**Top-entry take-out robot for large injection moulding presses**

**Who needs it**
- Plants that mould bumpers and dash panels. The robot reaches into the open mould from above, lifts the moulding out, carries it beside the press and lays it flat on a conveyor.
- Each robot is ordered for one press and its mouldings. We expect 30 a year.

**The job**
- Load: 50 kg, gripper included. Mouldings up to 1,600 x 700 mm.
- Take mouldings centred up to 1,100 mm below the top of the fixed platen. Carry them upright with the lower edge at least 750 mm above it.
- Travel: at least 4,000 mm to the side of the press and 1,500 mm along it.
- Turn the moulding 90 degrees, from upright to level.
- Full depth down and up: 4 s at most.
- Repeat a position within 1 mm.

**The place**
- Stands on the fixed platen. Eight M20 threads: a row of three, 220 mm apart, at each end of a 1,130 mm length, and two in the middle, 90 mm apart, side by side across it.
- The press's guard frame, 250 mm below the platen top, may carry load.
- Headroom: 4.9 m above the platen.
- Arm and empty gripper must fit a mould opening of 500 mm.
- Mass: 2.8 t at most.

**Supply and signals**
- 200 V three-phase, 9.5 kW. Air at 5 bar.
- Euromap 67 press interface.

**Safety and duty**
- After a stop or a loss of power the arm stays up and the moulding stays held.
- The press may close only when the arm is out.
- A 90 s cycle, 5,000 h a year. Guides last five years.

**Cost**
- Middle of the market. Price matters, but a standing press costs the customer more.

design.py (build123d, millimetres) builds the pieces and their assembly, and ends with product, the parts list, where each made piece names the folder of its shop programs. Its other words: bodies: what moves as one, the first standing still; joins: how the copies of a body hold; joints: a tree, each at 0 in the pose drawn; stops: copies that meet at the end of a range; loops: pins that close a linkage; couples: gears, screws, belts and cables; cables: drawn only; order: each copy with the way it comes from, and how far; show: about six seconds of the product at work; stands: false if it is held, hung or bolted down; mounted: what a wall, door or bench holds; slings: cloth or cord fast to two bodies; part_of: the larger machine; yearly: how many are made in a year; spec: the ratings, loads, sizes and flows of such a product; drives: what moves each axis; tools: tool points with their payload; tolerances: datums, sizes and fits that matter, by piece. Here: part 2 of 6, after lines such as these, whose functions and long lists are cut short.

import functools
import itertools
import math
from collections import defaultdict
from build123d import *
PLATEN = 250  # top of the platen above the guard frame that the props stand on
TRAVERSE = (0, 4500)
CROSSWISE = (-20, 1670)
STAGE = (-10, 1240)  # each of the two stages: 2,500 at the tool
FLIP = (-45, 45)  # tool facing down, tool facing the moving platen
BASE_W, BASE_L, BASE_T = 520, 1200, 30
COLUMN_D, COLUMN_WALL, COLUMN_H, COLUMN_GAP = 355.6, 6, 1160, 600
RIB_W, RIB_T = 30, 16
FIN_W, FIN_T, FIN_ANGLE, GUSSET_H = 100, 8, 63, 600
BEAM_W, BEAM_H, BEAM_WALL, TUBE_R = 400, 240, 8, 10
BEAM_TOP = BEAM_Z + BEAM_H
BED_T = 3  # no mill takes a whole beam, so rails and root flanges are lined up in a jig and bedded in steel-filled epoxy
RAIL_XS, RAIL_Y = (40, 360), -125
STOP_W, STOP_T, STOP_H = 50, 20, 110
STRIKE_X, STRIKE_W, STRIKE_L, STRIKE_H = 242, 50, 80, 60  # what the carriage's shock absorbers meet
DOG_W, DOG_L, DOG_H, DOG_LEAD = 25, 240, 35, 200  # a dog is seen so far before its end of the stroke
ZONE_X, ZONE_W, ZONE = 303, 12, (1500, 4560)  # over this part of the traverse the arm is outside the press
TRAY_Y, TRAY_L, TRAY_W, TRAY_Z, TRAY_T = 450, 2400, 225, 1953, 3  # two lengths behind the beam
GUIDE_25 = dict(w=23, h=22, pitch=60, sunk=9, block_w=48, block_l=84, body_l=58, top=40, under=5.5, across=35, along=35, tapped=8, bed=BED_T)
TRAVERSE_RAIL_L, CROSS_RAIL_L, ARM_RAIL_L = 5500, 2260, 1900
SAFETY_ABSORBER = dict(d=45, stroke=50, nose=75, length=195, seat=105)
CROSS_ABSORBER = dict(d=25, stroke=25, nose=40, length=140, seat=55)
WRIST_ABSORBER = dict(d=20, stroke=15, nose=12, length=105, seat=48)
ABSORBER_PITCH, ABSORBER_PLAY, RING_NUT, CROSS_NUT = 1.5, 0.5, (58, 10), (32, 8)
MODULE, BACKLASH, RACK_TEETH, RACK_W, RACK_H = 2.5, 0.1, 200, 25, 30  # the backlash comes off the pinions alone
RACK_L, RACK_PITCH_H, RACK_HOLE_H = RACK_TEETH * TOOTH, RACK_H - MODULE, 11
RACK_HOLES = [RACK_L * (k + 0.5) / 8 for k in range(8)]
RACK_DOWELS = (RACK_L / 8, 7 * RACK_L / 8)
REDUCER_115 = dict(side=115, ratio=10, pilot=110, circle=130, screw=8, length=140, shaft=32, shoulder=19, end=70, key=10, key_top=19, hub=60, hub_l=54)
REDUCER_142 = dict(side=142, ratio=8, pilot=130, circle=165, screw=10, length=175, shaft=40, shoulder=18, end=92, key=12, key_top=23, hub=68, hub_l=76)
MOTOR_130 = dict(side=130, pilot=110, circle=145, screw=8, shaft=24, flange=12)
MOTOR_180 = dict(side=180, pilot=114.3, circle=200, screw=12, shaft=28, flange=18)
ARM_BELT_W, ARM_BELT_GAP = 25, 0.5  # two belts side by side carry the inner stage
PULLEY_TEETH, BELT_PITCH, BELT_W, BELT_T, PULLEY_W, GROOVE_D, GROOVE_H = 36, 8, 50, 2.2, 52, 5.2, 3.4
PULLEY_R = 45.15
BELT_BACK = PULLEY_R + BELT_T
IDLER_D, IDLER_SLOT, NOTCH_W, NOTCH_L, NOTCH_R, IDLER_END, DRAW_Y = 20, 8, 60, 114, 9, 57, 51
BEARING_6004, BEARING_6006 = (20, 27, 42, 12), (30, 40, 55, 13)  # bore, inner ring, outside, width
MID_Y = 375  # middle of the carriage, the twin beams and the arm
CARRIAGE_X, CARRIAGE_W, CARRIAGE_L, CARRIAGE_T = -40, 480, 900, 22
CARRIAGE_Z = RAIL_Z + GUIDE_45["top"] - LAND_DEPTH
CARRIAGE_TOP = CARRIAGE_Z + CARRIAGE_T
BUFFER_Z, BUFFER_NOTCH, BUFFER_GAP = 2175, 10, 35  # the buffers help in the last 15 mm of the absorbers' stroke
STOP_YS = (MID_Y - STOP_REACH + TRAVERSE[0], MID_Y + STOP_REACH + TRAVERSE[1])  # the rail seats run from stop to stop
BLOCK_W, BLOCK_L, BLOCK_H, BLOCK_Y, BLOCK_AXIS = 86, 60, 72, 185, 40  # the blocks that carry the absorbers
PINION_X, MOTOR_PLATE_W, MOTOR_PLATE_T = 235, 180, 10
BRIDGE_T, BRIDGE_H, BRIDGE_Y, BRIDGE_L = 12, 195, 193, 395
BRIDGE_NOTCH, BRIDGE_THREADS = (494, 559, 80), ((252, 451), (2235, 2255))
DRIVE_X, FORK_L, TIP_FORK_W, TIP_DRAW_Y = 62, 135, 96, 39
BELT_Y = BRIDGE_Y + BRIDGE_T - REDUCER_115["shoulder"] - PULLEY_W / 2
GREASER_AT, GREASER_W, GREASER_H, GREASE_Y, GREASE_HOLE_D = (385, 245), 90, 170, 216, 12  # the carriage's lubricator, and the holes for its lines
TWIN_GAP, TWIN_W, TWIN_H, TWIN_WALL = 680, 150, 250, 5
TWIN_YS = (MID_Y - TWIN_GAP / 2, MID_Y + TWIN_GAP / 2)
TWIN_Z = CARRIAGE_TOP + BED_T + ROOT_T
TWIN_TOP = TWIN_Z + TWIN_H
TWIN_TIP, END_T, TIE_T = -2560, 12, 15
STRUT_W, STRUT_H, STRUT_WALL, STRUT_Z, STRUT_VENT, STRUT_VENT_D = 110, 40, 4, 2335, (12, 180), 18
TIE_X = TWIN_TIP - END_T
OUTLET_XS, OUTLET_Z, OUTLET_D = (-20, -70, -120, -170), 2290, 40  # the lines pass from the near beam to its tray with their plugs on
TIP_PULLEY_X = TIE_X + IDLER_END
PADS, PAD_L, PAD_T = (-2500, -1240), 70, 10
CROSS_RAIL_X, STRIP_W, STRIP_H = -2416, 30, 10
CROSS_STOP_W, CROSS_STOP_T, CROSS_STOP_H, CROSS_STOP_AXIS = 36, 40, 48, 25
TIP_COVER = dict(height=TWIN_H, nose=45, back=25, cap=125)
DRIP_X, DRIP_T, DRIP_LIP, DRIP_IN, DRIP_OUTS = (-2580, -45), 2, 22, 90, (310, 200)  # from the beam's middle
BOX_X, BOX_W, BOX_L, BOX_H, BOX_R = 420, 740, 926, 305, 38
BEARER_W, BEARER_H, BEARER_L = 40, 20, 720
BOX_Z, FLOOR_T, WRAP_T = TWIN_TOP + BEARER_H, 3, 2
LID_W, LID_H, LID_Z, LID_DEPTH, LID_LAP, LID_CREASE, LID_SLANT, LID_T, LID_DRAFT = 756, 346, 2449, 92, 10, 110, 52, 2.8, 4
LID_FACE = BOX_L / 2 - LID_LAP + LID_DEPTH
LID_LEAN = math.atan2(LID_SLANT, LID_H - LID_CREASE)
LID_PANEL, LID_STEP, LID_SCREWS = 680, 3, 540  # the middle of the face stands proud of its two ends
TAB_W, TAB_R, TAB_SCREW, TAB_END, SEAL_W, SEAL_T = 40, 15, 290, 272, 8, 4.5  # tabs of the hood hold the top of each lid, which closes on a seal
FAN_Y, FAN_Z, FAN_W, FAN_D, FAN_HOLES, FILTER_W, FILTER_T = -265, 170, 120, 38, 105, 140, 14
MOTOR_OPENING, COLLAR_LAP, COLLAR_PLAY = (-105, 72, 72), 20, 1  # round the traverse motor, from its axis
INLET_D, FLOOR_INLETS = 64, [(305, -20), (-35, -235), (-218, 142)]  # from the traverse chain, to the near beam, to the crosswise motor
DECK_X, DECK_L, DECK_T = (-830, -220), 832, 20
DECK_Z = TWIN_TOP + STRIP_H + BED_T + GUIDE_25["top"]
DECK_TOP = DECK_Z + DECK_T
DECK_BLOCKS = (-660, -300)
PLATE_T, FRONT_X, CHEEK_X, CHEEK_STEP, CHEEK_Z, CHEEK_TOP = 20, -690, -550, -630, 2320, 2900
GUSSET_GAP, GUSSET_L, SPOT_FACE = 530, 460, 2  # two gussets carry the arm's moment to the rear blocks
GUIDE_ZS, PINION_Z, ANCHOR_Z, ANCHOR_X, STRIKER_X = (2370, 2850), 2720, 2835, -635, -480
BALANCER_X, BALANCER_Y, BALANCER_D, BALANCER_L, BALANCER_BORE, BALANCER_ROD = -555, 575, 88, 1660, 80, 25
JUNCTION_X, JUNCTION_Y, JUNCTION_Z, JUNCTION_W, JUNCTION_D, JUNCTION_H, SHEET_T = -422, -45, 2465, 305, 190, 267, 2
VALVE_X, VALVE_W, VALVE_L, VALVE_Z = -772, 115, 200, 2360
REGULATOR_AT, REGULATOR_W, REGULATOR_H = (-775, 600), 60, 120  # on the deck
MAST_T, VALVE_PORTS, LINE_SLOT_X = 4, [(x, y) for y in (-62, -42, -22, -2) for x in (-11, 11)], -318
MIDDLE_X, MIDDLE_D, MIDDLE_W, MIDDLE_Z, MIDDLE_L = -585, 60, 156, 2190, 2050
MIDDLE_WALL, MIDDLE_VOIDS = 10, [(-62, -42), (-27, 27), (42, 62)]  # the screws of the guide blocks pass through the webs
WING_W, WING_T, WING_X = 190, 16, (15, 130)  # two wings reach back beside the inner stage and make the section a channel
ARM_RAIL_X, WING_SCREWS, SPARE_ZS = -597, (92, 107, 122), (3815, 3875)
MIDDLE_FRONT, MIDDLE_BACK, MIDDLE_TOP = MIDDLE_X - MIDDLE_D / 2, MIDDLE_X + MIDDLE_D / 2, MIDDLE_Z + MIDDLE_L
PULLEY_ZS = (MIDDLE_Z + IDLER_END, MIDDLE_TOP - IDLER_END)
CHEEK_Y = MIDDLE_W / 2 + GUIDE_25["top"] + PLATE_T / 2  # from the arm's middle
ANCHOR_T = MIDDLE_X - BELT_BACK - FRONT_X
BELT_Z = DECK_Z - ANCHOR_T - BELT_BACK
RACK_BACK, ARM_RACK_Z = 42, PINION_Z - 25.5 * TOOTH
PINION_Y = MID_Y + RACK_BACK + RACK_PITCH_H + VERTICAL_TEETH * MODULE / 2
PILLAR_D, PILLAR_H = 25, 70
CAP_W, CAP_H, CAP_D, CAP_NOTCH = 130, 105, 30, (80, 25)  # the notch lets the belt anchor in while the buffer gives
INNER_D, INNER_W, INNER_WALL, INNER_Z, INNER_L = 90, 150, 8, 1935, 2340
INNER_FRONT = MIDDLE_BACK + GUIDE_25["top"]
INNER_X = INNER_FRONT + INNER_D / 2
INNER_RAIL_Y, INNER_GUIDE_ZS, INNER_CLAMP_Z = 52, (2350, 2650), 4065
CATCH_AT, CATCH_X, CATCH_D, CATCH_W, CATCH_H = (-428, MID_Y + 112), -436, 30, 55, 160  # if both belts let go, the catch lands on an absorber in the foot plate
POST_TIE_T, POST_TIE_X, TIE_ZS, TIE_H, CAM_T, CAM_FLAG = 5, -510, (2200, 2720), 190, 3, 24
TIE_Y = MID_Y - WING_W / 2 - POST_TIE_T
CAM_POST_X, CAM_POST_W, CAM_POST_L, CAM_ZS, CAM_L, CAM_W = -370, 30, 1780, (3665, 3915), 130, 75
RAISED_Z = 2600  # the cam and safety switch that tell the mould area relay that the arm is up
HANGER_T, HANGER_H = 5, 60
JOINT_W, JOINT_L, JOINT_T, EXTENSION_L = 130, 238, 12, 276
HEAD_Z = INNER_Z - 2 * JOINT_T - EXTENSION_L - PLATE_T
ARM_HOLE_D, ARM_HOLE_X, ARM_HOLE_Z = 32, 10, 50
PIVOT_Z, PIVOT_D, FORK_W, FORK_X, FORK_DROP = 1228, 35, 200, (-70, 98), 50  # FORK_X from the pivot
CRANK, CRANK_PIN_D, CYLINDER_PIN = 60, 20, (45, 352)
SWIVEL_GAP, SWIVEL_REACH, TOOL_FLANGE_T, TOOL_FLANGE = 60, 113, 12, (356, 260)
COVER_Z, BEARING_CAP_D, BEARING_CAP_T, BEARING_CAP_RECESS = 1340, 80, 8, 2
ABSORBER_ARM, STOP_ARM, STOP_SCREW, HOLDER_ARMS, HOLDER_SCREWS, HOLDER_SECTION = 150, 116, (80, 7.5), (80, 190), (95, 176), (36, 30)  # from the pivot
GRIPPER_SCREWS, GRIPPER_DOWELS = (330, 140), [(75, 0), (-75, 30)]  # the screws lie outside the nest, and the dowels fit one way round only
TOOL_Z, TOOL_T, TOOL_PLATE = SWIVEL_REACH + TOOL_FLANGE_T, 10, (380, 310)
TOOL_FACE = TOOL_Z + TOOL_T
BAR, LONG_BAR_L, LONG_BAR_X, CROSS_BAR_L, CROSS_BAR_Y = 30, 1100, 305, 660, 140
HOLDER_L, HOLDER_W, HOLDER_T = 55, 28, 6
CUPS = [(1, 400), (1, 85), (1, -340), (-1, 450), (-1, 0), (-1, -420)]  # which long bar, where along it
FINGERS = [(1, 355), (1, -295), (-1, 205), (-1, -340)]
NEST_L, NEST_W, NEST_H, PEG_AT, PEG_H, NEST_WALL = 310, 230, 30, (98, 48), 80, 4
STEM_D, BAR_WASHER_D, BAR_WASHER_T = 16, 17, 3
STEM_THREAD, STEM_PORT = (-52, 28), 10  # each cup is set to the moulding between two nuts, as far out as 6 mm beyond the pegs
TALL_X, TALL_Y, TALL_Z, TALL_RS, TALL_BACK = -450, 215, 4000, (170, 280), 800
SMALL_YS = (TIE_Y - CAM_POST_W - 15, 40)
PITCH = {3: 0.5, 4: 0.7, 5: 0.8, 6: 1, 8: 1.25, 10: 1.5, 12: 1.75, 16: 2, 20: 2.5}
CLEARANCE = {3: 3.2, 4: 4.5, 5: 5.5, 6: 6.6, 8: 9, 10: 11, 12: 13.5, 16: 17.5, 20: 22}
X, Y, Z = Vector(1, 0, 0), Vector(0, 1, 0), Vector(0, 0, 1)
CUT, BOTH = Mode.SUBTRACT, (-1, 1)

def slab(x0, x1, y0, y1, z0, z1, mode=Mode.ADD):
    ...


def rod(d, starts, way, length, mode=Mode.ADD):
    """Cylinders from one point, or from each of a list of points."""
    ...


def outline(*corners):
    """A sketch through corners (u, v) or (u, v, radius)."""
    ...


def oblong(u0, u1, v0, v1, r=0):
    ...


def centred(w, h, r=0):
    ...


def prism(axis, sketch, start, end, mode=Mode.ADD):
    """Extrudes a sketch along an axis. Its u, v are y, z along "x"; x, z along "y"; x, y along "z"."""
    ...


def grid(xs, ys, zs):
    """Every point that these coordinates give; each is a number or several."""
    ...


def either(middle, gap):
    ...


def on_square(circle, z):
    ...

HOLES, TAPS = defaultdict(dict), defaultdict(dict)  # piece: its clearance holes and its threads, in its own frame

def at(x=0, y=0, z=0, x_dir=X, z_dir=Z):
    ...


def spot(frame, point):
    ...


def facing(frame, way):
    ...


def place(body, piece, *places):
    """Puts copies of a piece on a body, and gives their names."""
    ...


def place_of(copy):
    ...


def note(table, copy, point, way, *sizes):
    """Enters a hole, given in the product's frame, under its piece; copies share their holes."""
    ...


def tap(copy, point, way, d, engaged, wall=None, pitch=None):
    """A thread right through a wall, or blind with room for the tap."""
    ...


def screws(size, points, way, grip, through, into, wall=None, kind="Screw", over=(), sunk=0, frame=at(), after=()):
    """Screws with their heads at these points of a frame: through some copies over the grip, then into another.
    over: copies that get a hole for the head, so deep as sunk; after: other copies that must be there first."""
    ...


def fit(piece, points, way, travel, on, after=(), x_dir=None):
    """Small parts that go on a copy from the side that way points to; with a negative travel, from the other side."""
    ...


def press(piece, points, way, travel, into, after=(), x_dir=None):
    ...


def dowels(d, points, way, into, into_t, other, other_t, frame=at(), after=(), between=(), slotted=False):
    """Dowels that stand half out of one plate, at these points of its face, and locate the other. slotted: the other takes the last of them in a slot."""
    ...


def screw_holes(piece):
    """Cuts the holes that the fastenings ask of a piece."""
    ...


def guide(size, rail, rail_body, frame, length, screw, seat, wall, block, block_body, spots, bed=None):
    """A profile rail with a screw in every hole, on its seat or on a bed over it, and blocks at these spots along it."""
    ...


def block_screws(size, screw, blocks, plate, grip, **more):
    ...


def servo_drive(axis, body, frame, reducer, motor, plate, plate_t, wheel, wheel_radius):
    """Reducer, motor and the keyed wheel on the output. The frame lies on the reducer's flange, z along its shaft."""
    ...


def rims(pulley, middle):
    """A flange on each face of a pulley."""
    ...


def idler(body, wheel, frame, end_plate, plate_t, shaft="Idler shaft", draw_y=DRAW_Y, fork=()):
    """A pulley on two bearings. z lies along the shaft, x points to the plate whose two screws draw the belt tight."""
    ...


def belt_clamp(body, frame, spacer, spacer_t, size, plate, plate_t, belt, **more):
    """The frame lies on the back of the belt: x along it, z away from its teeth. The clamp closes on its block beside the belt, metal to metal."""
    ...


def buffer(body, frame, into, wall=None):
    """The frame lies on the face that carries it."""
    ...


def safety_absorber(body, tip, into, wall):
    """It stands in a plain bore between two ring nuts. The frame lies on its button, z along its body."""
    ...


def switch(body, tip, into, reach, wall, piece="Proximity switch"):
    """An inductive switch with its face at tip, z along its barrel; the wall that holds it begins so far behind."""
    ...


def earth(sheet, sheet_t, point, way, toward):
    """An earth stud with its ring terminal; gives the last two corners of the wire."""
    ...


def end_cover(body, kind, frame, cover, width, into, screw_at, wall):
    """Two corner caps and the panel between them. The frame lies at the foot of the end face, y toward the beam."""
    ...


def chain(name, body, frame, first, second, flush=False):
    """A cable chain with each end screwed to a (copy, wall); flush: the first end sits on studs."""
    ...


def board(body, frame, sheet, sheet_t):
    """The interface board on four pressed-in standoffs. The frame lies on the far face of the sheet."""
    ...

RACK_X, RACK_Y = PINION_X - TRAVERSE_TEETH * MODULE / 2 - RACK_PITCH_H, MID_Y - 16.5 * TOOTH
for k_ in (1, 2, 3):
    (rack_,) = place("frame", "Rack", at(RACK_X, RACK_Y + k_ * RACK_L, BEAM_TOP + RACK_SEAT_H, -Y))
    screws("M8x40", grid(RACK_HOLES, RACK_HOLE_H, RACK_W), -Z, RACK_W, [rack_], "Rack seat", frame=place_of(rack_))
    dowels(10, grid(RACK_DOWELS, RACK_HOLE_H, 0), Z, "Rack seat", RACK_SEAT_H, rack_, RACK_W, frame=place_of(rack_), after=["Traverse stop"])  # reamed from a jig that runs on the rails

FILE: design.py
for x_, y_, way_, limit_ in zip(RAIL_XS, STOP_YS, (Y, -Y), TRAVERSE):
    (stop_,) = place("frame", "Traverse stop", at(x_, y_, BEAM_TOP, way_.cross(Z)))
    buffer("frame", at(x_, y_, BUFFER_Z, X, way_), stop_, STOP_T)
    middle_ = MID_Y - way_.Y * BLOCK_Y
    tip_ = middle_ - way_.Y * (BLOCK_L / 2 + SAFETY_ABSORBER["seat"])
    (block_,) = place("carriage", "Absorber block", at(STRIKE_X, middle_, CARRIAGE_Z))
    screws("M12x40", grid(either(STRIKE_X, BLOCK_W - 26), either(middle_, BLOCK_L - 26), CARRIAGE_TOP), -Z, CARRIAGE_T, ["Carriage plate"], block_)
    safety_absorber("carriage", at(STRIKE_X, tip_, CARRIAGE_Z - BLOCK_AXIS, X, way_), block_, BLOCK_L)
    place("frame", "Strike block", at(STRIKE_X, tip_ + limit_, BEAM_TOP, way_.cross(Z)))
TRAVERSE_SWITCH_X, TRAVERSE_SWITCH_YS, ZONE_SWITCH_Y = 127, either(MID_Y, 250), 505
SWITCH_Z, DOG_SHIFT = BEAM_TOP + DOG_H + 2, DOG_LEAD - DOG_L / 2
for y_, shift_ in zip(TRAVERSE_SWITCH_YS, (TRAVERSE[0] + DOG_SHIFT, TRAVERSE[1] - DOG_SHIFT)):
    place("frame", "Switch dog", at(TRAVERSE_SWITCH_X, y_ + shift_, BEAM_TOP))
    switch("carriage", at(TRAVERSE_SWITCH_X, y_, SWITCH_Z), "Carriage plate", CARRIAGE_Z - SWITCH_Z, CARRIAGE_T)
place("frame", "Zone cam", at(ZONE_X, ZONE_SWITCH_Y, BEAM_TOP))
switch("carriage", at(ZONE_X, ZONE_SWITCH_Y, SWITCH_Z), "Carriage plate", CARRIAGE_Z - SWITCH_Z, CARRIAGE_T, "Safety switch")
GREASER = at(*GREASER_AT, CARRIAGE_TOP)
place("carriage", "Carriage lubricator", GREASER)
screws("M6x20", grid(either(0, 74), either(0, 74), 5)[::3], -Z, 5, ["Carriage lubricator"], "Carriage plate", frame=GREASER)
GREASE_HOLES = [point[:2] for point in grid(RAIL_XS, either(MID_Y, 2 * GREASE_Y), 0)] + [(RACK_X + RACK_PITCH_H, 255)]
for point_ in GREASE_HOLES:
    note(HOLES, "Carriage plate", spot(at(), (*point_, CARRIAGE_TOP)), -Z, GREASE_HOLE_D, CARRIAGE_T)
place("carriage", "Motor plate", at(PINION_X, MID_Y, CARRIAGE_TOP))  # it shifts in the play of its screws to set the mesh
screws("M10x30", grid(either(PINION_X, MOTOR_PLATE_W - 30), either(MID_Y, MOTOR_PLATE_W), CARRIAGE_TOP + MOTOR_PLATE_T), -Z, MOTOR_PLATE_T, ["Motor plate"], "Carriage plate", CARRIAGE_T)
TRAVERSE_DRIVE = at(PINION_X, MID_Y, CARRIAGE_TOP + MOTOR_PLATE_T, -X, -Z)
servo_drive("Traverse", "carriage", TRAVERSE_DRIVE, REDUCER_115, MOTOR_130, "Motor plate", MOTOR_PLATE_T, "Traverse pinion", REDUCER_115["hub"] / 2)
CHAIN_ARM_T, TRAVERSE_CHAIN_X, CHAIN_LOW = 6, BEAM_W + 125, TRAY_Z + TRAY_T + 25
place("carriage", "Chain arm", at(TRAVERSE_CHAIN_X, MID_Y, CARRIAGE_TOP))
screws("M8x25", grid((360, 400), either(MID_Y, 70), CARRIAGE_TOP + CHAIN_ARM_T), -Z, CHAIN_ARM_T, ["Chain arm"], "Carriage plate", CARRIAGE_T)
chain("Cable carrier chain traverse", "frame", at(TRAVERSE_CHAIN_X, 510, CHAIN_LOW, Y, X), ("Traverse chain tray", TRAY_T), ("Chain arm", CHAIN_ARM_T))

# Twin beams and crosswise axis
place("carriage", "Bridge", at(CARRIAGE_X, BRIDGE_Y, CARRIAGE_TOP))
for point_ in grid(CARRIAGE_X, *BRIDGE_THREADS):
    tap("Bridge", spot(at(), point_), X, 6, BRIDGE_T, BRIDGE_T)  # spare threads
place("carriage", "Drive bracket", at(DRIVE_X, BRIDGE_Y, BELT_Z))
place("carriage", "Tip tie", at(TIE_X - TIE_T, MID_Y, TWIN_Z))
place("slide", "Deck", at(MIDDLE_X, MID_Y, DECK_Z))
place("carriage", "Tip strut", at(TIE_X + STRUT_W / 2, MID_Y, STRUT_Z))
for y_, side_, beam_, drip_ in zip(TWIN_YS, BOTH, ("Near beam", "Far beam"), ("Near tray", "Far tray")):
    (nose_,) = place("carriage", "Twin beam nose", at(TWIN_TIP, y_, TWIN_Z + TWIN_H / 2))
    (end_,) = place("carriage", "Twin beam end", at(TIE_X, y_, TWIN_Z + TWIN_H / 2))
    (strip_,) = place("carriage", "Crosswise rail seat", at(CROSS_RAIL_X, y_, TWIN_TOP))
    place("carriage", "Beam pad", *[at(x, y_, TWIN_Z - PAD_T, -side_ * X) for x in PADS])
    place("carriage", "Box bearer", at(BOX_X, y_, TWIN_TOP + BEARER_H / 2))
    place("carriage", drip_, at(0, y_, TWIN_Z - DRIP_T))
    screws("M10x30", grid(TIE_X - TIE_T, either(y_, 70), either(TWIN_Z + TWIN_H / 2, 170)), X, TIE_T, ["Tip tie"], end_, END_T)
    dowels(8, [(TIE_X, y_, TWIN_Z + TWIN_H / 2)], -X, end_, END_T, "Tip tie", TIE_T, after=[strip_])  # reamed through both, once the beams stand on the carriage
    screws("M5x8", grid(-2425, y_ + side_ * 32, TWIN_Z - DRIP_T), Z, DRIP_T, [drip_], nose_, TWIN_WALL, "Button screw")
    screws("M5x8", grid((-1875, -1335, -1165, -628), y_ + side_ * 32, TWIN_Z - DRIP_T) + grid((-628, -150), y_ - side_ * 32, TWIN_Z - DRIP_T), Z, DRIP_T, [drip_], beam_, TWIN_WALL, "Button screw")
    blocks_ = guide(GUIDE_25, "Crosswise rail", "carriage", at(CROSS_RAIL_X, y_, TWIN_TOP + STRIP_H + BED_T), CROSS_RAIL_L, "M6x25", strip_, STRIP_H,
                    "Crosswise guide block", "slide", [x - CROSS_RAIL_X for x in DECK_BLOCKS], "Crosswise rail bed")
    block_screws(GUIDE_25, "M6x25", blocks_, "Deck", DECK_T - SPOT_FACE, over=["Deck"], sunk=SPOT_FACE)
screws("M6x10", [(-1553, TWIN_YS[1] - TWIN_W / 2, 2384)], Y, 0, [], "Far beam", TWIN_WALL, "Button screw")  # blanks a spare thread
press("Beam grommet", [Vector(x, TWIN_YS[0] - TWIN_W / 2, OUTLET_Z + PLATEN) for x in OUTLET_XS], -Y, 20, "Near beam", ["Crosswise rail"])
end_cover("carriage", "Tip", at(TIE_X - TIE_T, MID_Y, TWIN_Z, -Y), TIP_COVER, TWIN_GAP + TWIN_W, "Tip tie", TIE_T / 2, None)
CROSS_DRIVE = at(DRIVE_X, BRIDGE_Y + BRIDGE_T, BELT_Z, X, -Y)
servo_drive("Crosswise", "carriage", CROSS_DRIVE, REDUCER_115, MOTOR_130, "Drive bracket", BRIDGE_T, "Drive pulley", PULLEY_R + 1)
rims("Drive pulley", place_of("Drive pulley") * Pos(0, 0, PULLEY_W / 2))
FORK = at(TIE_X, BELT_Y, BELT_Z, -Z, X)
place("carriage", "Idler fork", FORK)
screws("M6x30", grid(either(0, 38), either(0, 2 * TIP_DRAW_Y), -TIE_T), Z, TIE_T, ["Tip tie"], "Idler fork", frame=FORK)
idler("carriage", "tip pulley", at(TIP_PULLEY_X, BELT_Y, BELT_Z, -X, Y), "Tip tie", TIE_T, "Tip shaft", TIP_DRAW_Y, ["Idler fork"])
place("carriage", "Crosswise belt", at(TIP_PULLEY_X, BELT_Y, BELT_Z, X, Y))
belt_clamp("slide", at(ANCHOR_X, BELT_Y, BELT_Z + BELT_BACK), "Belt anchor", ANCHOR_T, "M6x90", "Deck", DECK_T, "Crosswise belt")
STRIKER_Y, STRIKER_L, STRIKER_W, STRIKER_H = TWIN_YS[1] + 47, 80, 35, 46
place("slide", "Striker", at(STRIKER_X, STRIKER_Y, DECK_Z - STRIKER_H))
screws("M12x40", grid(either(STRIKER_X, 50), STRIKER_Y, DECK_TOP), -Z, DECK_T, ["Deck"], "Striker")
for limit_, way_ in zip(CROSSWISE, (X, -X)):
    tip_ = at(STRIKER_X + way_.X * STRIKER_L / 2 - limit_, STRIKER_Y, TWIN_TOP + CROSS_STOP_AXIS, Z, way_)
    (stop_,) = place("carriage", "Crosswise stop", tip_ * Pos(0, 0, CROSS_ABSORBER["seat"]))
    tap(stop_, place_of(stop_).position, way_, CROSS_ABSORBER["d"], CROSS_STOP_T, CROSS_STOP_T, ABSORBER_PITCH)
    fit("Absorber nut", [spot(place_of(stop_), (0, 0, CROSS_STOP_T))], way_, 50, stop_, place("carriage", "Crosswise absorber", tip_), Z)
CROSS_SWITCH_XS, CROSS_SWITCH_Y = (-260, -600), TWIN_YS[0] - 52
for x_, shift_ in zip(CROSS_SWITCH_XS, (CROSSWISE[0] + DOG_SHIFT, CROSSWISE[1] - DOG_SHIFT)):
    place("carriage", "Switch dog", at(x_ - shift_, CROSS_SWITCH_Y, TWIN_TOP, Y))
    switch("slide", at(x_, CROSS_SWITCH_Y, TWIN_TOP + DOG_H + 2), "Deck", DECK_Z - TWIN_TOP - DOG_H - 2, DECK_T)

# Driver box and what it holds: place, then length, width and height of each unit
BOX = at(BOX_X, MID_Y, BOX_Z)
place("carriage", "Box floor", BOX)
place("carriage", "Box hood", BOX)
for k_, y_ in enumerate(TWIN_YS, 1):
    screws("M6x16", grid(either(BOX_X, 660), y_, BOX_Z + FLOOR_T), -Z, FLOOR_T, ["Box floor"], f"Box bearer-{k_}", BEARER_H)
press("Floor grommet", [spot(BOX, (*point, FLOOR_T)) for point in FLOOR_INLETS], Z, 20, "Box floor")


def lid_face(height, inset=0):
    """A point (y, z) of the box on a lid's slanted face, so high on the lid and so far inside."""
    return LID_FACE - (height - LID_CREASE) * math.tan(LID_LEAN) - inset / math.cos(LID_LEAN), LID_Z - BOX_Z + height


for side_ in BOTH:
    screws("M5x8", grid(side_ * (BOX_W / 2 + WRAP_T), (-400, 0, 400), 26), -side_ * X, WRAP_T, ["Box hood"], "Box floor", FLOOR_T, "Button screw", frame=BOX)
    (lid_,) = place("carriage", "Box lid", at(BOX_X, MID_Y + side_ * (LID_FACE - LID_DEPTH), LID_Z, -side_ * X, side_ * Y))
    screws("M5x10", grid(either(0, LID_SCREWS), side_ * LID_FACE, 37), -side_ * Y, LID_T, [lid_], "Box floor", FLOOR_T, "Button screw", frame=BOX)
    y_, z_ = lid_face(TAB_SCREW)
    screws("M5x10", grid(either(0, LID_SCREWS), side_ * y_, z_), -side_ * math.cos(LID_LEAN) * Y - math.sin(LID_LEAN) * Z, LID_T, [lid_], "Box hood", WRAP_T, "Button screw", frame=BOX)
    place("carriage", "Lid seal", BOX * Pos(0, side_ * (BOX_L - LID_LAP) / 2, 0))
    (collar_,) = place("carriage", "Motor collar", at(PINION_X, MID_Y, BOX_Z + FLOOR_T + WRAP_T / 2, X, side_ * Z))
    screws("M5x10", grid((PINION_X - 95, PINION_X + 60), MID_Y + side_ * (MOTOR_OPENING[2] + COLLAR_LAP / 2), BOX_Z + FLOOR_T + WRAP_T), -Z, WRAP_T, [collar_], "Box floor", FLOOR_T)
MODULES = {
    "Traverse amplifier": ((130, -390), (200, 90, 230)), "Crosswise amplifier": ((130, -265), (180, 70, 170)), "Vertical amplifier": ((130, -135), (200, 110, 250)),
    "Control unit": ((130, 60), (160, 50, 150)), "Power supply": ((130, 150), (125, 60, 125)), "Contactor": ((60, 260), (90, 55, 95)), "Brake relay": ((60, 308), (90, 35, 80)),
    "Safety relay": ((220, 260), (100, 25, 115)), "Guard relay": ((220, 305), (100, 25, 115)), "Mould area relay": ((220, 375), (100, 25, 115)),
    "Press terminals": ((150, 425), (260, 50, 45)), "Terminal block": ((-190, -250), (180, 50, 45)), "Braking resistor": ((90, -40), (300, 60, 35)),
}
for piece_, ((x_, y_), (l_, _, _)) in MODULES.items():
    frame_ = BOX * (Pos(x_, y_, 0) * Rot(180, 0, 0) if piece_ == "Braking resistor" else Pos(x_, y_, FLOOR_T))  # the resistor hangs under the floor, in the open air
    place("carriage", piece_, frame_)
    screws("M5x10", grid(either(0, l_ + 20), 0, 3), -Z, 3, [piece_], "Box floor", FLOOR_T, frame=frame_)
FLOOR_EARTH = earth("Box floor", FLOOR_T, (BOX_X + 320, MID_Y + 270, BOX_Z), Z, Y)
HOOD_EARTH = earth("Box hood", WRAP_T, (BOX_X + BOX_W / 2 + WRAP_T, MID_Y + 130, BOX_Z + 150), -X, Y)
BOX_BOARD = BOX * Pos(-190, 230, 0)
board("carriage", BOX_BOARD, "Box floor", FLOOR_T)
place("carriage", "Fan", BOX * Plane((BOX_W / 2, FAN_Y, FAN_Z), Y, -X).location)
for y_, size_, grip_, into_, wall_ in ((FAN_Y, "M4x25", FILTER_T + WRAP_T, "Fan", None), (-FAN_Y, "M4x20", FILTER_T, "Box hood", WRAP_T)):  # inlet and outlet
    filter_ = place("carriage", "Air filter", BOX * Plane((BOX_W / 2 + WRAP_T, y_, FAN_Z), Y, X).location)
    screws(size_, grid(either(0, FAN_HOLES), either(0, FAN_HOLES), FILTER_T), -Z, grip_, filter_ + ([] if wall_ else ["Box hood"]), into_, wall_, "Button screw", frame=place_of(filter_[0]))

# Crosswise carriage
ARM = at(MIDDLE_X, MID_Y, 0)
place("middle", "Middle stage", ARM * Pos(0, 0, MIDDLE_Z))
place("slide", "Front plate", at(FRONT_X - PLATE_T, MID_Y, DECK_TOP))
place("slide", "Bottom plate", at(MIDDLE_X, MID_Y, CHEEK_Z - PLATE_T))
ARM_RAIL_Z = GUIDE_ZS[0] - 100
for side_, cheek_ in zip(BOTH, ("Near cheek", "Far cheek")):
    y_ = MID_Y + side_ * CHEEK_Y
    place("slide", cheek_, at(FRONT_X, y_, DECK_TOP))
    blocks_ = guide(GUIDE_25, "Arm rail", "middle", at(ARM_RAIL_X, MID_Y + side_ * MIDDLE_W / 2, ARM_RAIL_Z, Z, side_ * Y), ARM_RAIL_L, "M6x25", "Middle stage", 16, "Arm guide block", "slide", [z - ARM_RAIL_Z for z in GUIDE_ZS])
    block_screws(GUIDE_25, "M6x25", blocks_, cheek_, PLATE_T - SPOT_FACE, over=[cheek_], sunk=SPOT_FACE)
    screws("M10x40", grid((FRONT_X + 12, FRONT_X + 36), y_, DECK_Z), Z, DECK_T, ["Deck"], cheek_)
    screws("M10x40", grid(FRONT_X - PLATE_T, y_, (2585, 2612, 2830, 2875)), X, PLATE_T, ["Front plate"], cheek_)
    screws("M8x35", grid(either(MIDDLE_X, 44), y_, CHEEK_Z - PLATE_T), Z, PLATE_T, ["Bottom plate"], cheek_)
    y_ = MID_Y + side_ * GUSSET_GAP / 2
    (gusset_,) = place("slide", "Deck gusset", at(FRONT_X, y_, DECK_TOP))
    screws("M10x40", grid([FRONT_X + x for x in (50, 140, 250, 360, 430)], y_, DECK_Z), Z, DECK_T, ["Deck"], gusset_)
    screws("M10x40", grid(FRONT_X - PLATE_T, y_, (2570, 2670, 2770, 2870)), X, PLATE_T, ["Front plate"], gusset_)
screws("M10x40", grid(FRONT_X - PLATE_T / 2, range(235, 590, 70), DECK_Z), Z, DECK_T, ["Deck"], "Front plate")
VERTICAL_DRIVE = at(FRONT_X - PLATE_T, PINION_Y, PINION_Z, -Y, X)
servo_drive("Vertical", "slide", VERTICAL_DRIVE, REDUCER_142, MOTOR_180, "Front plate", PLATE_T, "Vertical pinion", REDUCER_142["hub"] / 2)
place("slide", "Balancer barrel", at(BALANCER_X, BALANCER_Y, CHEEK_Z))
place("middle", "Balancer rod", at(BALANCER_X, BALANCER_Y, MIDDLE_Z))
screws("M8x35", on_square(66, -PLATE_T), Z, PLATE_T, ["Bottom plate"], "Balancer barrel", frame=place_of("Balancer barrel"))
BALANCER_REGULATOR = at(*REGULATOR_AT, DECK_TOP)
place("slide", "Balancer regulator", BALANCER_REGULATOR)
screws("M6x30", grid(either(0, 44), -21, -DECK_T), Z, DECK_T, ["Deck"], "Balancer regulator", frame=BALANCER_REGULATOR)
place("slide", "Lubricator", at(-695, 350, CHEEK_Z))
screws("M6x20", grid(-677, either(350, 100), CHEEK_Z + 5), -Z, 5, ["Lubricator"], "Bottom plate", PLATE_T)
place("slide", "Valve manifold", at(VALVE_X, MID_Y, DECK_Z, X, -Z))
screws("M6x40", grid(either(VALVE_X, 70), either(MID_Y, 110), DECK_Z - 28), Z, 28, ["Valve manifold"], "Deck", DECK_T)
place("slide", "Valve box", at(VALVE_X, MID_Y, VALVE_Z))
for y_ in either(MID_Y, 174):
    (hanger_,) = place("slide", "Box hanger", at(VALVE_X, y_, VALVE_Z + SHEET_T))
    screws("M6x25", [(VALVE_X, y_, DECK_TOP - 7)], -Z, DECK_T - 7, ["Deck"], hanger_, over=["Deck"], sunk=7)
    screws("M6x12", [(VALVE_X, y_, VALVE_Z)], Z, SHEET_T, ["Valve box"], hanger_, kind="Button screw")
JUNCTION = at(JUNCTION_X, JUNCTION_Y, JUNCTION_Z)
place("slide", "Chain mast", at(TALL_X, JUNCTION_Y, DECK_TOP))
place("slide", "Junction box", JUNCTION)
place("slide", "Junction box lid", JUNCTION)
screws("M8x20", grid(either(TALL_X - 25, 90), JUNCTION_Y + 35, DECK_TOP + MAST_T), -Z, MAST_T, ["Chain mast"], "Deck", DECK_T)
screws("M6x12", grid(either(TALL_X - 25, 110), JUNCTION_Y - SHEET_T, (2580, 2705)), Y, SHEET_T, ["Junction box"], "Chain mast", MAST_T, "Button screw")
for z_, way_ in ((-SHEET_T, Z), (JUNCTION_H + SHEET_T, -Z)):
    screws("M5x8", grid(either(0, 250), 18 - JUNCTION_D, z_), way_, SHEET_T, ["Junction box lid"], "Junction box", SHEET_T, "Button screw", frame=JUNCTION)
LINE_SLOT_AT, CHAIN_SLOT_AT = (LINE_SLOT_X - JUNCTION_X, 168), (TALL_X - JUNCTION_X, -36)
press("Line slot grommet", [spot(JUNCTION, (LINE_SLOT_AT[0], 0, LINE_SLOT_AT[1]))], Y, 20, "Junction box", x_dir=X)
press("Chain slot grommet", [spot(JUNCTION, (*CHAIN_SLOT_AT, JUNCTION_H))], Z, 20, "Junction box", x_dir=X)
JUNCTION_BOARD = at(JUNCTION_X + 20, JUNCTION_Y, 2642, X, -Y)
board("slide", JUNCTION_BOARD, "Junction box", SHEET_T)
CROSS_CHAIN_Y = -140
chain("Cable carrier chain crosswise", "carriage", at(-330, CROSS_CHAIN_Y, TWIN_Z + 30, -X, Y), ("Near tray", DRIP_T), ("Junction box", SHEET_T), flush=True)
place("slide", "Small chain bracket", at(CAM_POST_X, SMALL_YS[1] - 15, DECK_TOP))
screws("M6x20", grid(either(CAM_POST_X, 30), -10, DECK_TOP + 3), -Z, 3, ["Small chain bracket"], "Deck", DECK_T)
SWITCH_BRACKET_X, CAM_Y, CAM_EDGE = -280, TIE_Y - CAM_POST_W / 2, CAM_POST_X - CAM_POST_W / 2 + CAM_W
place("slide", "Switch bracket", at(SWITCH_BRACKET_X, CAM_Y, DECK_TOP))
screws("M6x20", grid(SWITCH_BRACKET_X + 32, either(CAM_Y, 36), DECK_TOP + 3), -Z, 3, ["Switch bracket"], "Deck", DECK_T)
ARM_SWITCH_ZS = (RAISED_Z, 2680)  # the second reads the two upper cams: the last quarter of the stroke, and its end
for y_, z_, piece_ in zip(either(CAM_Y, CAM_POST_W + CAM_FLAG + 2 * CAM_T), ARM_SWITCH_ZS, ("Safety switch", "Proximity switch")):
    switch("slide", at(CAM_EDGE + 2, y_, z_, Y, X), "Switch bracket", SWITCH_BRACKET_X - CAM_EDGE - 2, 3, piece_)

# Middle stage
place("middle", "Foot plate", ARM * Pos(0, 0, MIDDLE_Z - PLATE_T))
place("middle", "Top plate", ARM * Pos(0, 0, MIDDLE_TOP))
END_SCREWS = grid(either(0, 38), either(0, MIDDLE_W - 16), 0)  # into the side walls of the profile
screws("M6x40", [(x, y, MIDDLE_Z - PLATE_T) for x, y, _ in END_SCREWS], Z, PLATE_T, ["Foot plate"], "Middle stage", frame=ARM)
screws("M6x40", [(x, y, MIDDLE_TOP + PLATE_T) for x, y, _ in END_SCREWS], -Z, PLATE_T, ["Top plate"], "Middle stage", frame=ARM)
screws("M8x45", grid(WING_SCREWS, either(0, WING_W - WING_T), MIDDLE_Z - PLATE_T), Z, PLATE_T, ["Foot plate"], "Middle stage", frame=ARM)  # class 12.9: they hold the plate when the catch lands
for point_ in grid(MIDDLE_FRONT, MID_Y - MIDDLE_W / 2 + 8, SPARE_ZS):
    tap("Middle stage", spot(at(), point_), X, 8, 6)  # spare threads
CATCH_TIP = MIDDLE_Z + SAFETY_ABSORBER["seat"]
safety_absorber("middle", at(*CATCH_AT, CATCH_TIP, X, -Z), "Foot plate", PLATE_T)
screws("M12x40", [(BALANCER_X, BALANCER_Y, MIDDLE_Z - PLATE_T)], Z, PLATE_T, ["Foot plate"], "Balancer rod")
idler("middle", "lower pulley", at(MIDDLE_X, MID_Y, PULLEY_ZS[0], -Z, Y), "Foot plate", PLATE_T)
idler("middle", "upper pulley", at(MIDDLE_X, MID_Y, PULLEY_ZS[1], Z, Y), "Top plate", PLATE_T)
place("middle", "Doubling belt", *[at(MIDDLE_X, y, PULLEY_ZS[0], Z, Y) for y in either(MID_Y, ARM_BELT_W + ARM_BELT_GAP)])

for z_, up_ in ((MIDDLE_Z, Z), (MIDDLE_TOP, -Z)):
    (cap_,) = place("middle", "Pulley cap", at(MIDDLE_FRONT, MID_Y, z_, X, up_))
    screws("M5x16", grid(-8, either(0, 2 * DRAW_Y), CAP_H - 15), X, 8, [cap_], "Middle stage", MIDDLE_WALL, over=[cap_], sunk=CAP_D, frame=place_of(cap_))
(rack_,) = place("middle", "Rack", at(MIDDLE_FRONT, MID_Y + RACK_BACK, ARM_RACK_Z, Z, -X))
screws("M8x35", grid(RACK_HOLES, RACK_HOLE_H, RACK_W), -Z, RACK_W, [rack_], "Middle stage", MIDDLE_WALL, frame=place_of(rack_))
dowels(10, grid(RACK_DOWELS, RACK_HOLE_H, 0), -Z, rack_, RACK_W, "Middle stage", MIDDLE_WALL, frame=place_of(rack_), slotted=True)
LOWER_PILLAR = (-500, MID_Y + CHEEK_Y + 2)
for frame_, plate_ in ((at(*LOWER_PILLAR, MIDDLE_Z), "Foot plate"), (at(MIDDLE_X, MID_Y - CHEEK_Y, MIDDLE_TOP, X, -Z), "Top plate")):
    (pillar_,) = place("middle", "Buffer pillar", frame_)
    screws("M8x35", [(0, 0, -PLATE_T)], Z, PLATE_T, [plate_], pillar_, frame=frame_)
    buffer("middle", frame_ * Pos(0, 0, PILLAR_H), pillar_)
place("middle", "Cam post", at(CAM_POST_X, CAM_Y, TIE_ZS[0]))
for z_ in TIE_ZS:
    (tie_,) = place("middle", "Post bracket", at(POST_TIE_X, TIE_Y, z_))
    screws("M6x16", grid((POST_TIE_X + 15, POST_TIE_X + 40), TIE_Y, (z_ + 45, z_ + TIE_H - 30)), Y, POST_TIE_T, [tie_], "Middle stage", WING_T, "Button screw")
    screws("M6x35", grid(CAM_POST_X, TIE_Y - CAM_POST_W, (z_ + 30, z_ + TIE_H - 30)), Y, CAM_POST_W, ["Cam post"], tie_, POST_TIE_T, "Button screw")
HOME_X, HOME_Y, HOME_Z = -530, MID_Y - INNER_RAIL_Y - GUIDE_25["w"] / 2 - 2, TIE_ZS[0] + 18  # this switch loses sight of the inner stage's rail a braking distance before the top
switch("middle", at(HOME_X, HOME_Y, HOME_Z, X, -Y), "Middle stage", HOME_Y - (MID_Y - WING_W / 2 + WING_T), WING_T)
for z_, side_ in (*[(z, 1) for z in CAM_ZS], (RAISED_Z, -1)):
    (cam_,) = place("middle", "Switch cam", at(CAM_POST_X, CAM_Y + side_ * CAM_POST_W / 2, z_, X, side_ * Z))
    screws("M5x12", grid(0, CAM_T, either(0, 80)), -Y, CAM_T, [cam_], "Cam post", kind="Button screw", frame=place_of(cam_))
belt_clamp("slide", at(MIDDLE_X - BELT_BACK, MID_Y, ANCHOR_Z, Z, -X), "Belt anchor", ANCHOR_T, "M6x90", "Front plate", PLATE_T, "Doubling belt")
chain("Cable carrier chain small", "slide", at(CAM_POST_X, SMALL_YS[0], 3250, Z, X), ("Cam post", None), ("Small chain bracket", 3))

# Inner stage
place("inner", "Inner stage", at(INNER_X, MID_Y, INNER_Z))
INNER_RAIL_Z = INNER_GUIDE_ZS[0] - 90
for side_ in BOTH:
    blocks_ = guide(GUIDE_25, "Arm rail", "inner", at(INNER_FRONT, MID_Y + side_ * INNER_RAIL_Y, INNER_RAIL_Z, Z, -X), ARM_RAIL_L, "M6x20", "Inner stage", INNER_WALL, "Arm guide block", "middle", [z - INNER_RAIL_Z for z in INNER_GUIDE_ZS])
    block_screws(GUIDE_25, "M6x60", blocks_, "Middle stage", MIDDLE_D - 7, over=["Middle stage"], sunk=7)
SPACER_T = INNER_FRONT - MIDDLE_X - BELT_BACK
belt_clamp("inner", at(MIDDLE_X + BELT_BACK, MID_Y, INNER_CLAMP_Z, Z, X), "Belt spacer", SPACER_T, "M6x40", "Inner stage", INNER_WALL, "Doubling belt", over=["Inner stage"], sunk=INNER_D)
place("inner", "Arm flange", at(INNER_X, MID_Y, INNER_Z - JOINT_T))
place("inner", "Extension flange", at(INNER_X, MID_Y, INNER_Z - 2 * JOINT_T))
place("inner", "Arm extension", at(INNER_X, MID_Y, HEAD_Z + PLATE_T))
place("inner", "Wrist head", at(INNER_X, MID_Y, HEAD_Z))
screws("M10x25", grid(either(INNER_X, 80), either(MID_Y, 200), INNER_Z), -Z, JOINT_T, ["Arm flange"], "Extension flange", JOINT_T)
dowels(8, grid(INNER_X, either(MID_Y, 200), INNER_Z - JOINT_T), Z, "Extension flange", JOINT_T, "Arm flange", JOINT_T, after=["Wrist head"])  # reamed through both, bolted together after welding
CATCH = at(CATCH_X, MID_Y + INNER_W / 2, CATCH_TIP + STAGE[1])
place("inner", "Catch", CATCH)
screws("M8x55", grid(-4, CATCH_W - 8, range(16, CATCH_H, 32)), -Y, CATCH_W - 8, ["Catch"], "Inner stage", INNER_WALL, over=["Catch"], sunk=8, frame=CATCH)
INNER_TOP = INNER_Z + INNER_L
HANGER = at(INNER_FRONT + INNER_D, TALL_Y + 25, INNER_TOP)
place("inner", "Chain hanger", HANGER)
screws("M6x12", grid(INNER_FRONT + INNER_D + HANGER_T, either(MID_Y, 90), either(INNER_TOP - HANGER_H / 2 - 5, 26)), -X, HANGER_T, ["Chain hanger"], "Inner stage", INNER_WALL)
place("inner", "Arm lid", at(INNER_X, MID_Y, INNER_TOP))
press("Arm slot grommet", [at(INNER_X, MID_Y, INNER_TOP + MAST_T).position], Z, 20, "Arm lid", x_dir=X)
press("Arm grommet", [at(INNER_X, MID_Y + INNER_W / 2, HEAD_Z + PLATE_T + ARM_HOLE_Z).position], Y, 20, "Arm extension", ["Wrist head"])
screws("M4x12", grid(either(INNER_X, INNER_D - INNER_WALL), either(MID_Y, 130), INNER_TOP + MAST_T), -Z, MAST_T, ["Arm lid"], "Inner stage")
chain("Cable carrier chain tall", "slide", at(TALL_X, TALL_Y, TALL_Z, Z, X), ("Chain hanger", HANGER_T), ("Chain mast", MAST_T))

# Wrist
PIVOT = at(INNER_X, MID_Y, PIVOT_Z)
TOOL = at(INNER_X, MID_Y, PIVOT_Z, Z - X, -X - Z)
CRANK_PIN = (-CRANK / math.sqrt(2), 0, -CRANK / math.sqrt(2))  # in the frame of the tool
FORK_IN = FORK_W / 2 - PLATE_T
place("inner", "Wrist cover", PIVOT * Pos(FORK_X[0], 0, COVER_Z - PIVOT_Z))
place("wrist", "Tool flange", TOOL * Pos(0, 0, SWIVEL_REACH))
place("wrist", "Pivot shaft", TOOL * Rot(-90, 0, 0))
place("wrist", "Crank pin", TOOL * Pos(*CRANK_PIN) * Rot(-90, 0, 0))
place("inner", "Cylinder pin", PIVOT * Pos(CYLINDER_PIN[0], 0, CYLINDER_PIN[1]) * Rot(-90, 0, 0))
for side_, plate_ in zip(BOTH, ("Near fork plate", "Far fork plate")):
    out_ = at(INNER_X, MID_Y, PIVOT_Z, X, side_ * Y)
    place("inner", plate_, PIVOT * Pos(0, side_ * FORK_IN, 0))
    place("inner", "Bearing 6006 outer ring", out_ * Pos(0, 0, FORK_W / 2 - BEARING_6006[3]))
    place("wrist", "Bearing 6006 inner ring", out_ * Pos(0, 0, FORK_W / 2 - BEARING_6006[3]))
    place("wrist", "Pivot spacer", out_ * Pos(0, 0, SWIVEL_GAP / 2 + PLATE_T))
    place("inner", "Cylinder spacer", PIVOT * Pos(CYLINDER_PIN[0], 0, CYLINDER_PIN[1]) * Rot(-90 * side_, 0, 0) * Pos(0, 0, SWIVEL_GAP / 2))
    (cap_,) = place("inner", "Bearing cap", out_ * Pos(0, 0, FORK_W / 2))
    (arm_,) = place("wrist", "Swivel arm", TOOL * Pos(0, side_ * (SWIVEL_GAP + PLATE_T) / 2, 0))
    y_ = side_ * (FORK_IN + PLATE_T / 2)
    screws("M5x16", on_square(68, BEARING_CAP_T), -Z, BEARING_CAP_T, [cap_], plate_, PLATE_T, frame=place_of(cap_))
    screws("M8x35", grid((-50, 0, 78), y_, HEAD_Z + PLATE_T - PIVOT_Z), -Z, PLATE_T, ["Wrist head"], plate_, frame=PIVOT)
    screws("M5x10", grid(FORK_X[0] - SHEET_T, y_, (COVER_Z + 25 - PIVOT_Z, HEAD_Z - 55 - PIVOT_Z)), X, SHEET_T, ["Wrist cover"], plate_, kind="Button screw", frame=PIVOT)
    screws("M8x10", [(CYLINDER_PIN[0], y_, CYLINDER_PIN[1] + CRANK_PIN_D / 2 + 10)], -Z, PIVOT_Z + CYLINDER_PIN[1] + CRANK_PIN_D / 2 + 10 - HEAD_Z, [], plate_, HEAD_Z - PIVOT_Z - CYLINDER_PIN[1], "Set screw", frame=PIVOT, after=["Cylinder pin"])
    screws("M8x30", grid(either(0, 56), 0, TOOL_Z), -Z, TOOL_FLANGE_T, ["Tool flange"], arm_, frame=place_of(arm_))
    screws("M8x10", [(PIVOT_D / 2 + 10, 0, 0)], -X, PIVOT_D / 2 + 10 - 38, [], arm_, 38, "Set screw", frame=place_of(arm_), after=["Pivot shaft"])
    screws("M8x10", [(CRANK_PIN[0] - CRANK_PIN_D / 2 - 10, 0, CRANK_PIN[2])], X, -2, [], arm_, 22, "Set screw", frame=place_of(arm_), after=["Crank pin"])
CYLINDER_TOP, CYLINDER_EYE = spot(PIVOT, (CYLINDER_PIN[0], 0, CYLINDER_PIN[1])), spot(TOOL, CRANK_PIN)
CYLINDER = Plane(CYLINDER_TOP, Y, CYLINDER_EYE - CYLINDER_TOP).location
CYLINDER_L = (CYLINDER_EYE - CYLINDER_TOP).length
CYLINDER_STROKE = [math.hypot(CRANK * math.cos(a) - CYLINDER_PIN[0], CRANK * math.sin(a) + CYLINDER_PIN[1]) - CYLINDER_L for a in map(math.radians, FLIP)]
place("wrist barrel", "Wrist cylinder", CYLINDER)
place("wrist rod", "Wrist cylinder rod", CYLINDER)
CYLINDER_SWITCH_ZS = (77, 162)  # over the piston at each end of the swing
place("wrist barrel", "Cylinder switch", *[CYLINDER * Pos(32, -52, z) for z in CYLINDER_SWITCH_ZS])
STOP_Y = FORK_W / 2 + HOLDER_SECTION[0] / 2
for face_ in (Plane((0, STOP_Y, -SWIVEL_REACH), X, Z), Plane((-SWIVEL_REACH, STOP_Y, 0), Z, X)):  # the back of the tool flange at each end of the swing
    frame_, front_ = PIVOT * face_.location, WRIST_ABSORBER["seat"]
    way_, back_ = facing(frame_, Z), front_ + HOLDER_SECTION[1]
    (holder_,) = place("inner", "Absorber holder", frame_ * Pos(0, 0, front_))
    for arm_, piece_, start_, nut_, d_, pitch_ in ((ABSORBER_ARM, "Shock absorber", Pos(), "Thin nut M20", WRIST_ABSORBER["d"], ABSORBER_PITCH),
                                                   (STOP_ARM, "Stop screw", Pos(0, 0, STOP_SCREW[1]) * Rot(180, 0, 0), "Stop nut", 12, PITCH[12])):
        tap(holder_, spot(frame_, (arm_, 0, front_)), way_, d_, HOLDER_SECTION[1], HOLDER_SECTION[1], pitch_)
        fit(nut_, [spot(frame_, (arm_, 0, back_))], way_, 30, holder_, place("inner", piece_, frame_ * Pos(arm_, 0, 0) * start_), facing(frame_, X))
    heads_ = [tuple(spot(face_.location, (x, 0, (front_ + back_) / 2)) + Y * HOLDER_SECTION[0] / 2) for x in HOLDER_SCREWS]
    screws("M10x55", heads_, -Y, HOLDER_SECTION[0], [holder_], "Far fork plate", PLATE_T, frame=PIVOT)
COUPLINGS, COUPLING_YS = at(-512, MID_Y + FORK_W / 2, 1525), (35, 62, 89, 116, 143)  # four for air, then the socket of the vacuum switch
place("inner", "Gripper socket", COUPLINGS * Pos(0, COUPLING_YS[4], 0))
place("inner", "Coupling strip", COUPLINGS)
tap("Coupling strip", spot(COUPLINGS, (0, COUPLING_YS[4], 14)), -Z, 16, 28, 28, pitch=1.5)
screws("M6x20", grid(0, 6, either(0, 110)), -Y, 6, ["Coupling strip"], "Far fork plate", PLATE_T, frame=COUPLINGS)

# Gripper
place("wrist", "Tool plate", TOOL * Pos(0, 0, TOOL_Z))
for point_ in grid(either(0, 56), either(0, SWIVEL_GAP + PLATE_T), TOOL_Z):
    note(HOLES, "Tool plate", spot(TOOL, point_), facing(TOOL, Z), 15, TOOL_T)  # room for the heads on the flange
screws("M8x20", grid(either(0, GRIPPER_SCREWS[0]), either(0, GRIPPER_SCREWS[1]), TOOL_FACE), -Z, TOOL_T, ["Tool plate"], "Tool flange", TOOL_FLANGE_T, frame=TOOL)
dowels(8, [(*point, TOOL_Z) for point in GRIPPER_DOWELS], Z, "Tool flange", TOOL_FLANGE_T, "Tool plate", TOOL_T, frame=TOOL, slotted=True)  # any gripper fits any wrist
NUTS = defaultdict(list)  # bar: the slot nuts in it


def slot_screw(size, head, way, grip, through, bar, slot, kind="Screw"):
    """A screw into a nut in the slot of a bar that runs along slot."""
    (nut,) = place("wrist", "Slot nut", TOOL * Plane(Vector(head) + way * grip, slot, way).location)
    NUTS[bar].append(nut)
    screws(size, [head], way, grip, through, nut, 7, kind, frame=TOOL)


for side_ in BOTH:
    (long_,) = place("wrist", "Long bar", TOOL * Plane((side_ * LONG_BAR_X, 0, TOOL_FACE - BAR / 2), X, Y).location)
    (cross_,) = place("wrist", "Cross bar", TOOL * Plane((0, side_ * CROSS_BAR_Y, TOOL_FACE + BAR / 2), Y, X).location)
    for bar_, length_ in ((long_, LONG_BAR_L), (cross_, CROSS_BAR_L)):
        place("wrist", "Bar plug", *[place_of(bar_) * Rot(turn, 0, 0) * Pos(0, 0, length_ / 2) for turn in (0, 180)])
    for x_ in either(0, TOOL_PLATE[0] - 30):
        slot_screw("M6x16", (x_, side_ * CROSS_BAR_Y, TOOL_Z), Z, TOOL_T, ["Tool plate"], cross_, X)
for (i_, x_), (k_, y_) in itertools.product(enumerate(either(0, 2 * LONG_BAR_X), 1), enumerate(either(0, 2 * CROSS_BAR_Y), 1)):
    fit("Bar washer", [spot(TOOL, (x_, y_, TOOL_FACE + BAR))], facing(TOOL, Z), 10, f"Cross bar-{k_}", [f"Long bar-{i_}"])
    slot_screw("M6x40", (x_, y_, TOOL_FACE + BAR + BAR_WASHER_T), -Z, BAR + BAR_WASHER_T, [f"Cross bar-{k_}"], f"Long bar-{i_}", Y, "Button screw")
JAWS = [f"jaw {k + 1}" for k in range(len(FINGERS))]
for spots_, inward_, piece_ in ((CUPS, -1, "Cup stem"), (FINGERS, 1, "Gripper finger")):
    for k_, (side_, y_) in enumerate(spots_):
        frame_ = TOOL * Plane((side_ * LONG_BAR_X, y_, TOOL_FACE), side_ * inward_ * X, Z).location
        (holder_,) = place("wrist", "Holder", frame_)
        slot_screw("M6x12", (side_ * LONG_BAR_X, y_, TOOL_FACE + HOLDER_T), -Z, HOLDER_T, [holder_], f"Long bar-{(side_ + 3) // 2}", Y)
        seat_ = frame_ * Pos(HOLDER_L, 0, HOLDER_T)
        note(HOLES, holder_, seat_.position, facing(frame_, -Z), STEM_D + 0.5, HOLDER_T)
        stem_ = place("wrist", piece_, seat_)
        fit("Thin nut M16", [spot(seat_, (0, 0, -HOLDER_T))], facing(frame_, -Z), 120, holder_, stem_)
        if spots_ is CUPS:
            fit("Thin nut M16", [seat_.position], facing(frame_, Z), 55, holder_, stem_)
            place("wrist", "Suction cup", seat_ * Pos(0, 0, STEM_THREAD[1] - 8))
        else:
            place(JAWS[k_], "Gripper finger jaw", seat_)
NEST_SCREWS = grid(either(0, NEST_L - 28), either(0, NEST_W - 28), 0)
place("wrist", "Nest", TOOL * Pos(0, 0, TOOL_FACE))
fit("Compression limiter", [spot(place_of("Nest"), point) for point in NEST_SCREWS], facing(TOOL, Z), NEST_H + 5, "Nest")
screws("M6x40", [(x, y, TOOL_FACE + NEST_H) for x, y, _ in NEST_SCREWS], -Z, NEST_H, [], "Tool plate", TOOL_T, frame=TOOL, after=["Nest"])
for x_, y_, _ in NEST_SCREWS:
    note(HOLES, "Tool flange", spot(TOOL, (x_, y_, TOOL_Z)), facing(TOOL, -Z), CLEARANCE[6], TOOL_FLANGE_T)  # room for the tips of the nest's screws
EJECTOR = TOOL * Plane((-108, -144, TOOL_Z), X, -Z).location
place("wrist", "Vacuum ejector", EJECTOR)
screws("M5x12", grid(either(0, 88), 0, 4), -Z, 4, ["Vacuum ejector"], "Tool plate", TOOL_T, frame=EJECTOR)


# ---------------------------------------------------------------- pedestal, riser and traverse beam
def make_base_plate():
    with BuildPart() as p:
        prism("z", centred(BASE_W, BASE_L, 10), 0, BASE_T)
        screw_holes("Base plate")
    return p.part


def make_column():
    with BuildPart() as p:
        rod(COLUMN_D, (0, 0, 0), Z, COLUMN_H)
        rod(COLUMN_D - 2 * COLUMN_WALL, (0, 0, 0), Z, COLUMN_H, CUT)
    return p.part


def make_column_rib():
    with BuildPart() as p:
        prism("z", oblong(0, RIB_T, -RIB_W / 2, RIB_W / 2, 3), 0, COLUMN_H)
    return p.part


def make_column_fin():
    with BuildPart() as p:
        slab(0, FIN_W, -FIN_T / 2, FIN_T / 2, 0, COLUMN_H)
    return p.part


def make_column_gusset():
    with BuildPart() as p:
        prism("y", outline((0, 0), (FIN_W, 0), (FIN_W, 20), (12, GUSSET_H), (0, GUSSET_H)), -FIN_T / 2, FIN_T / 2)
    return p.part
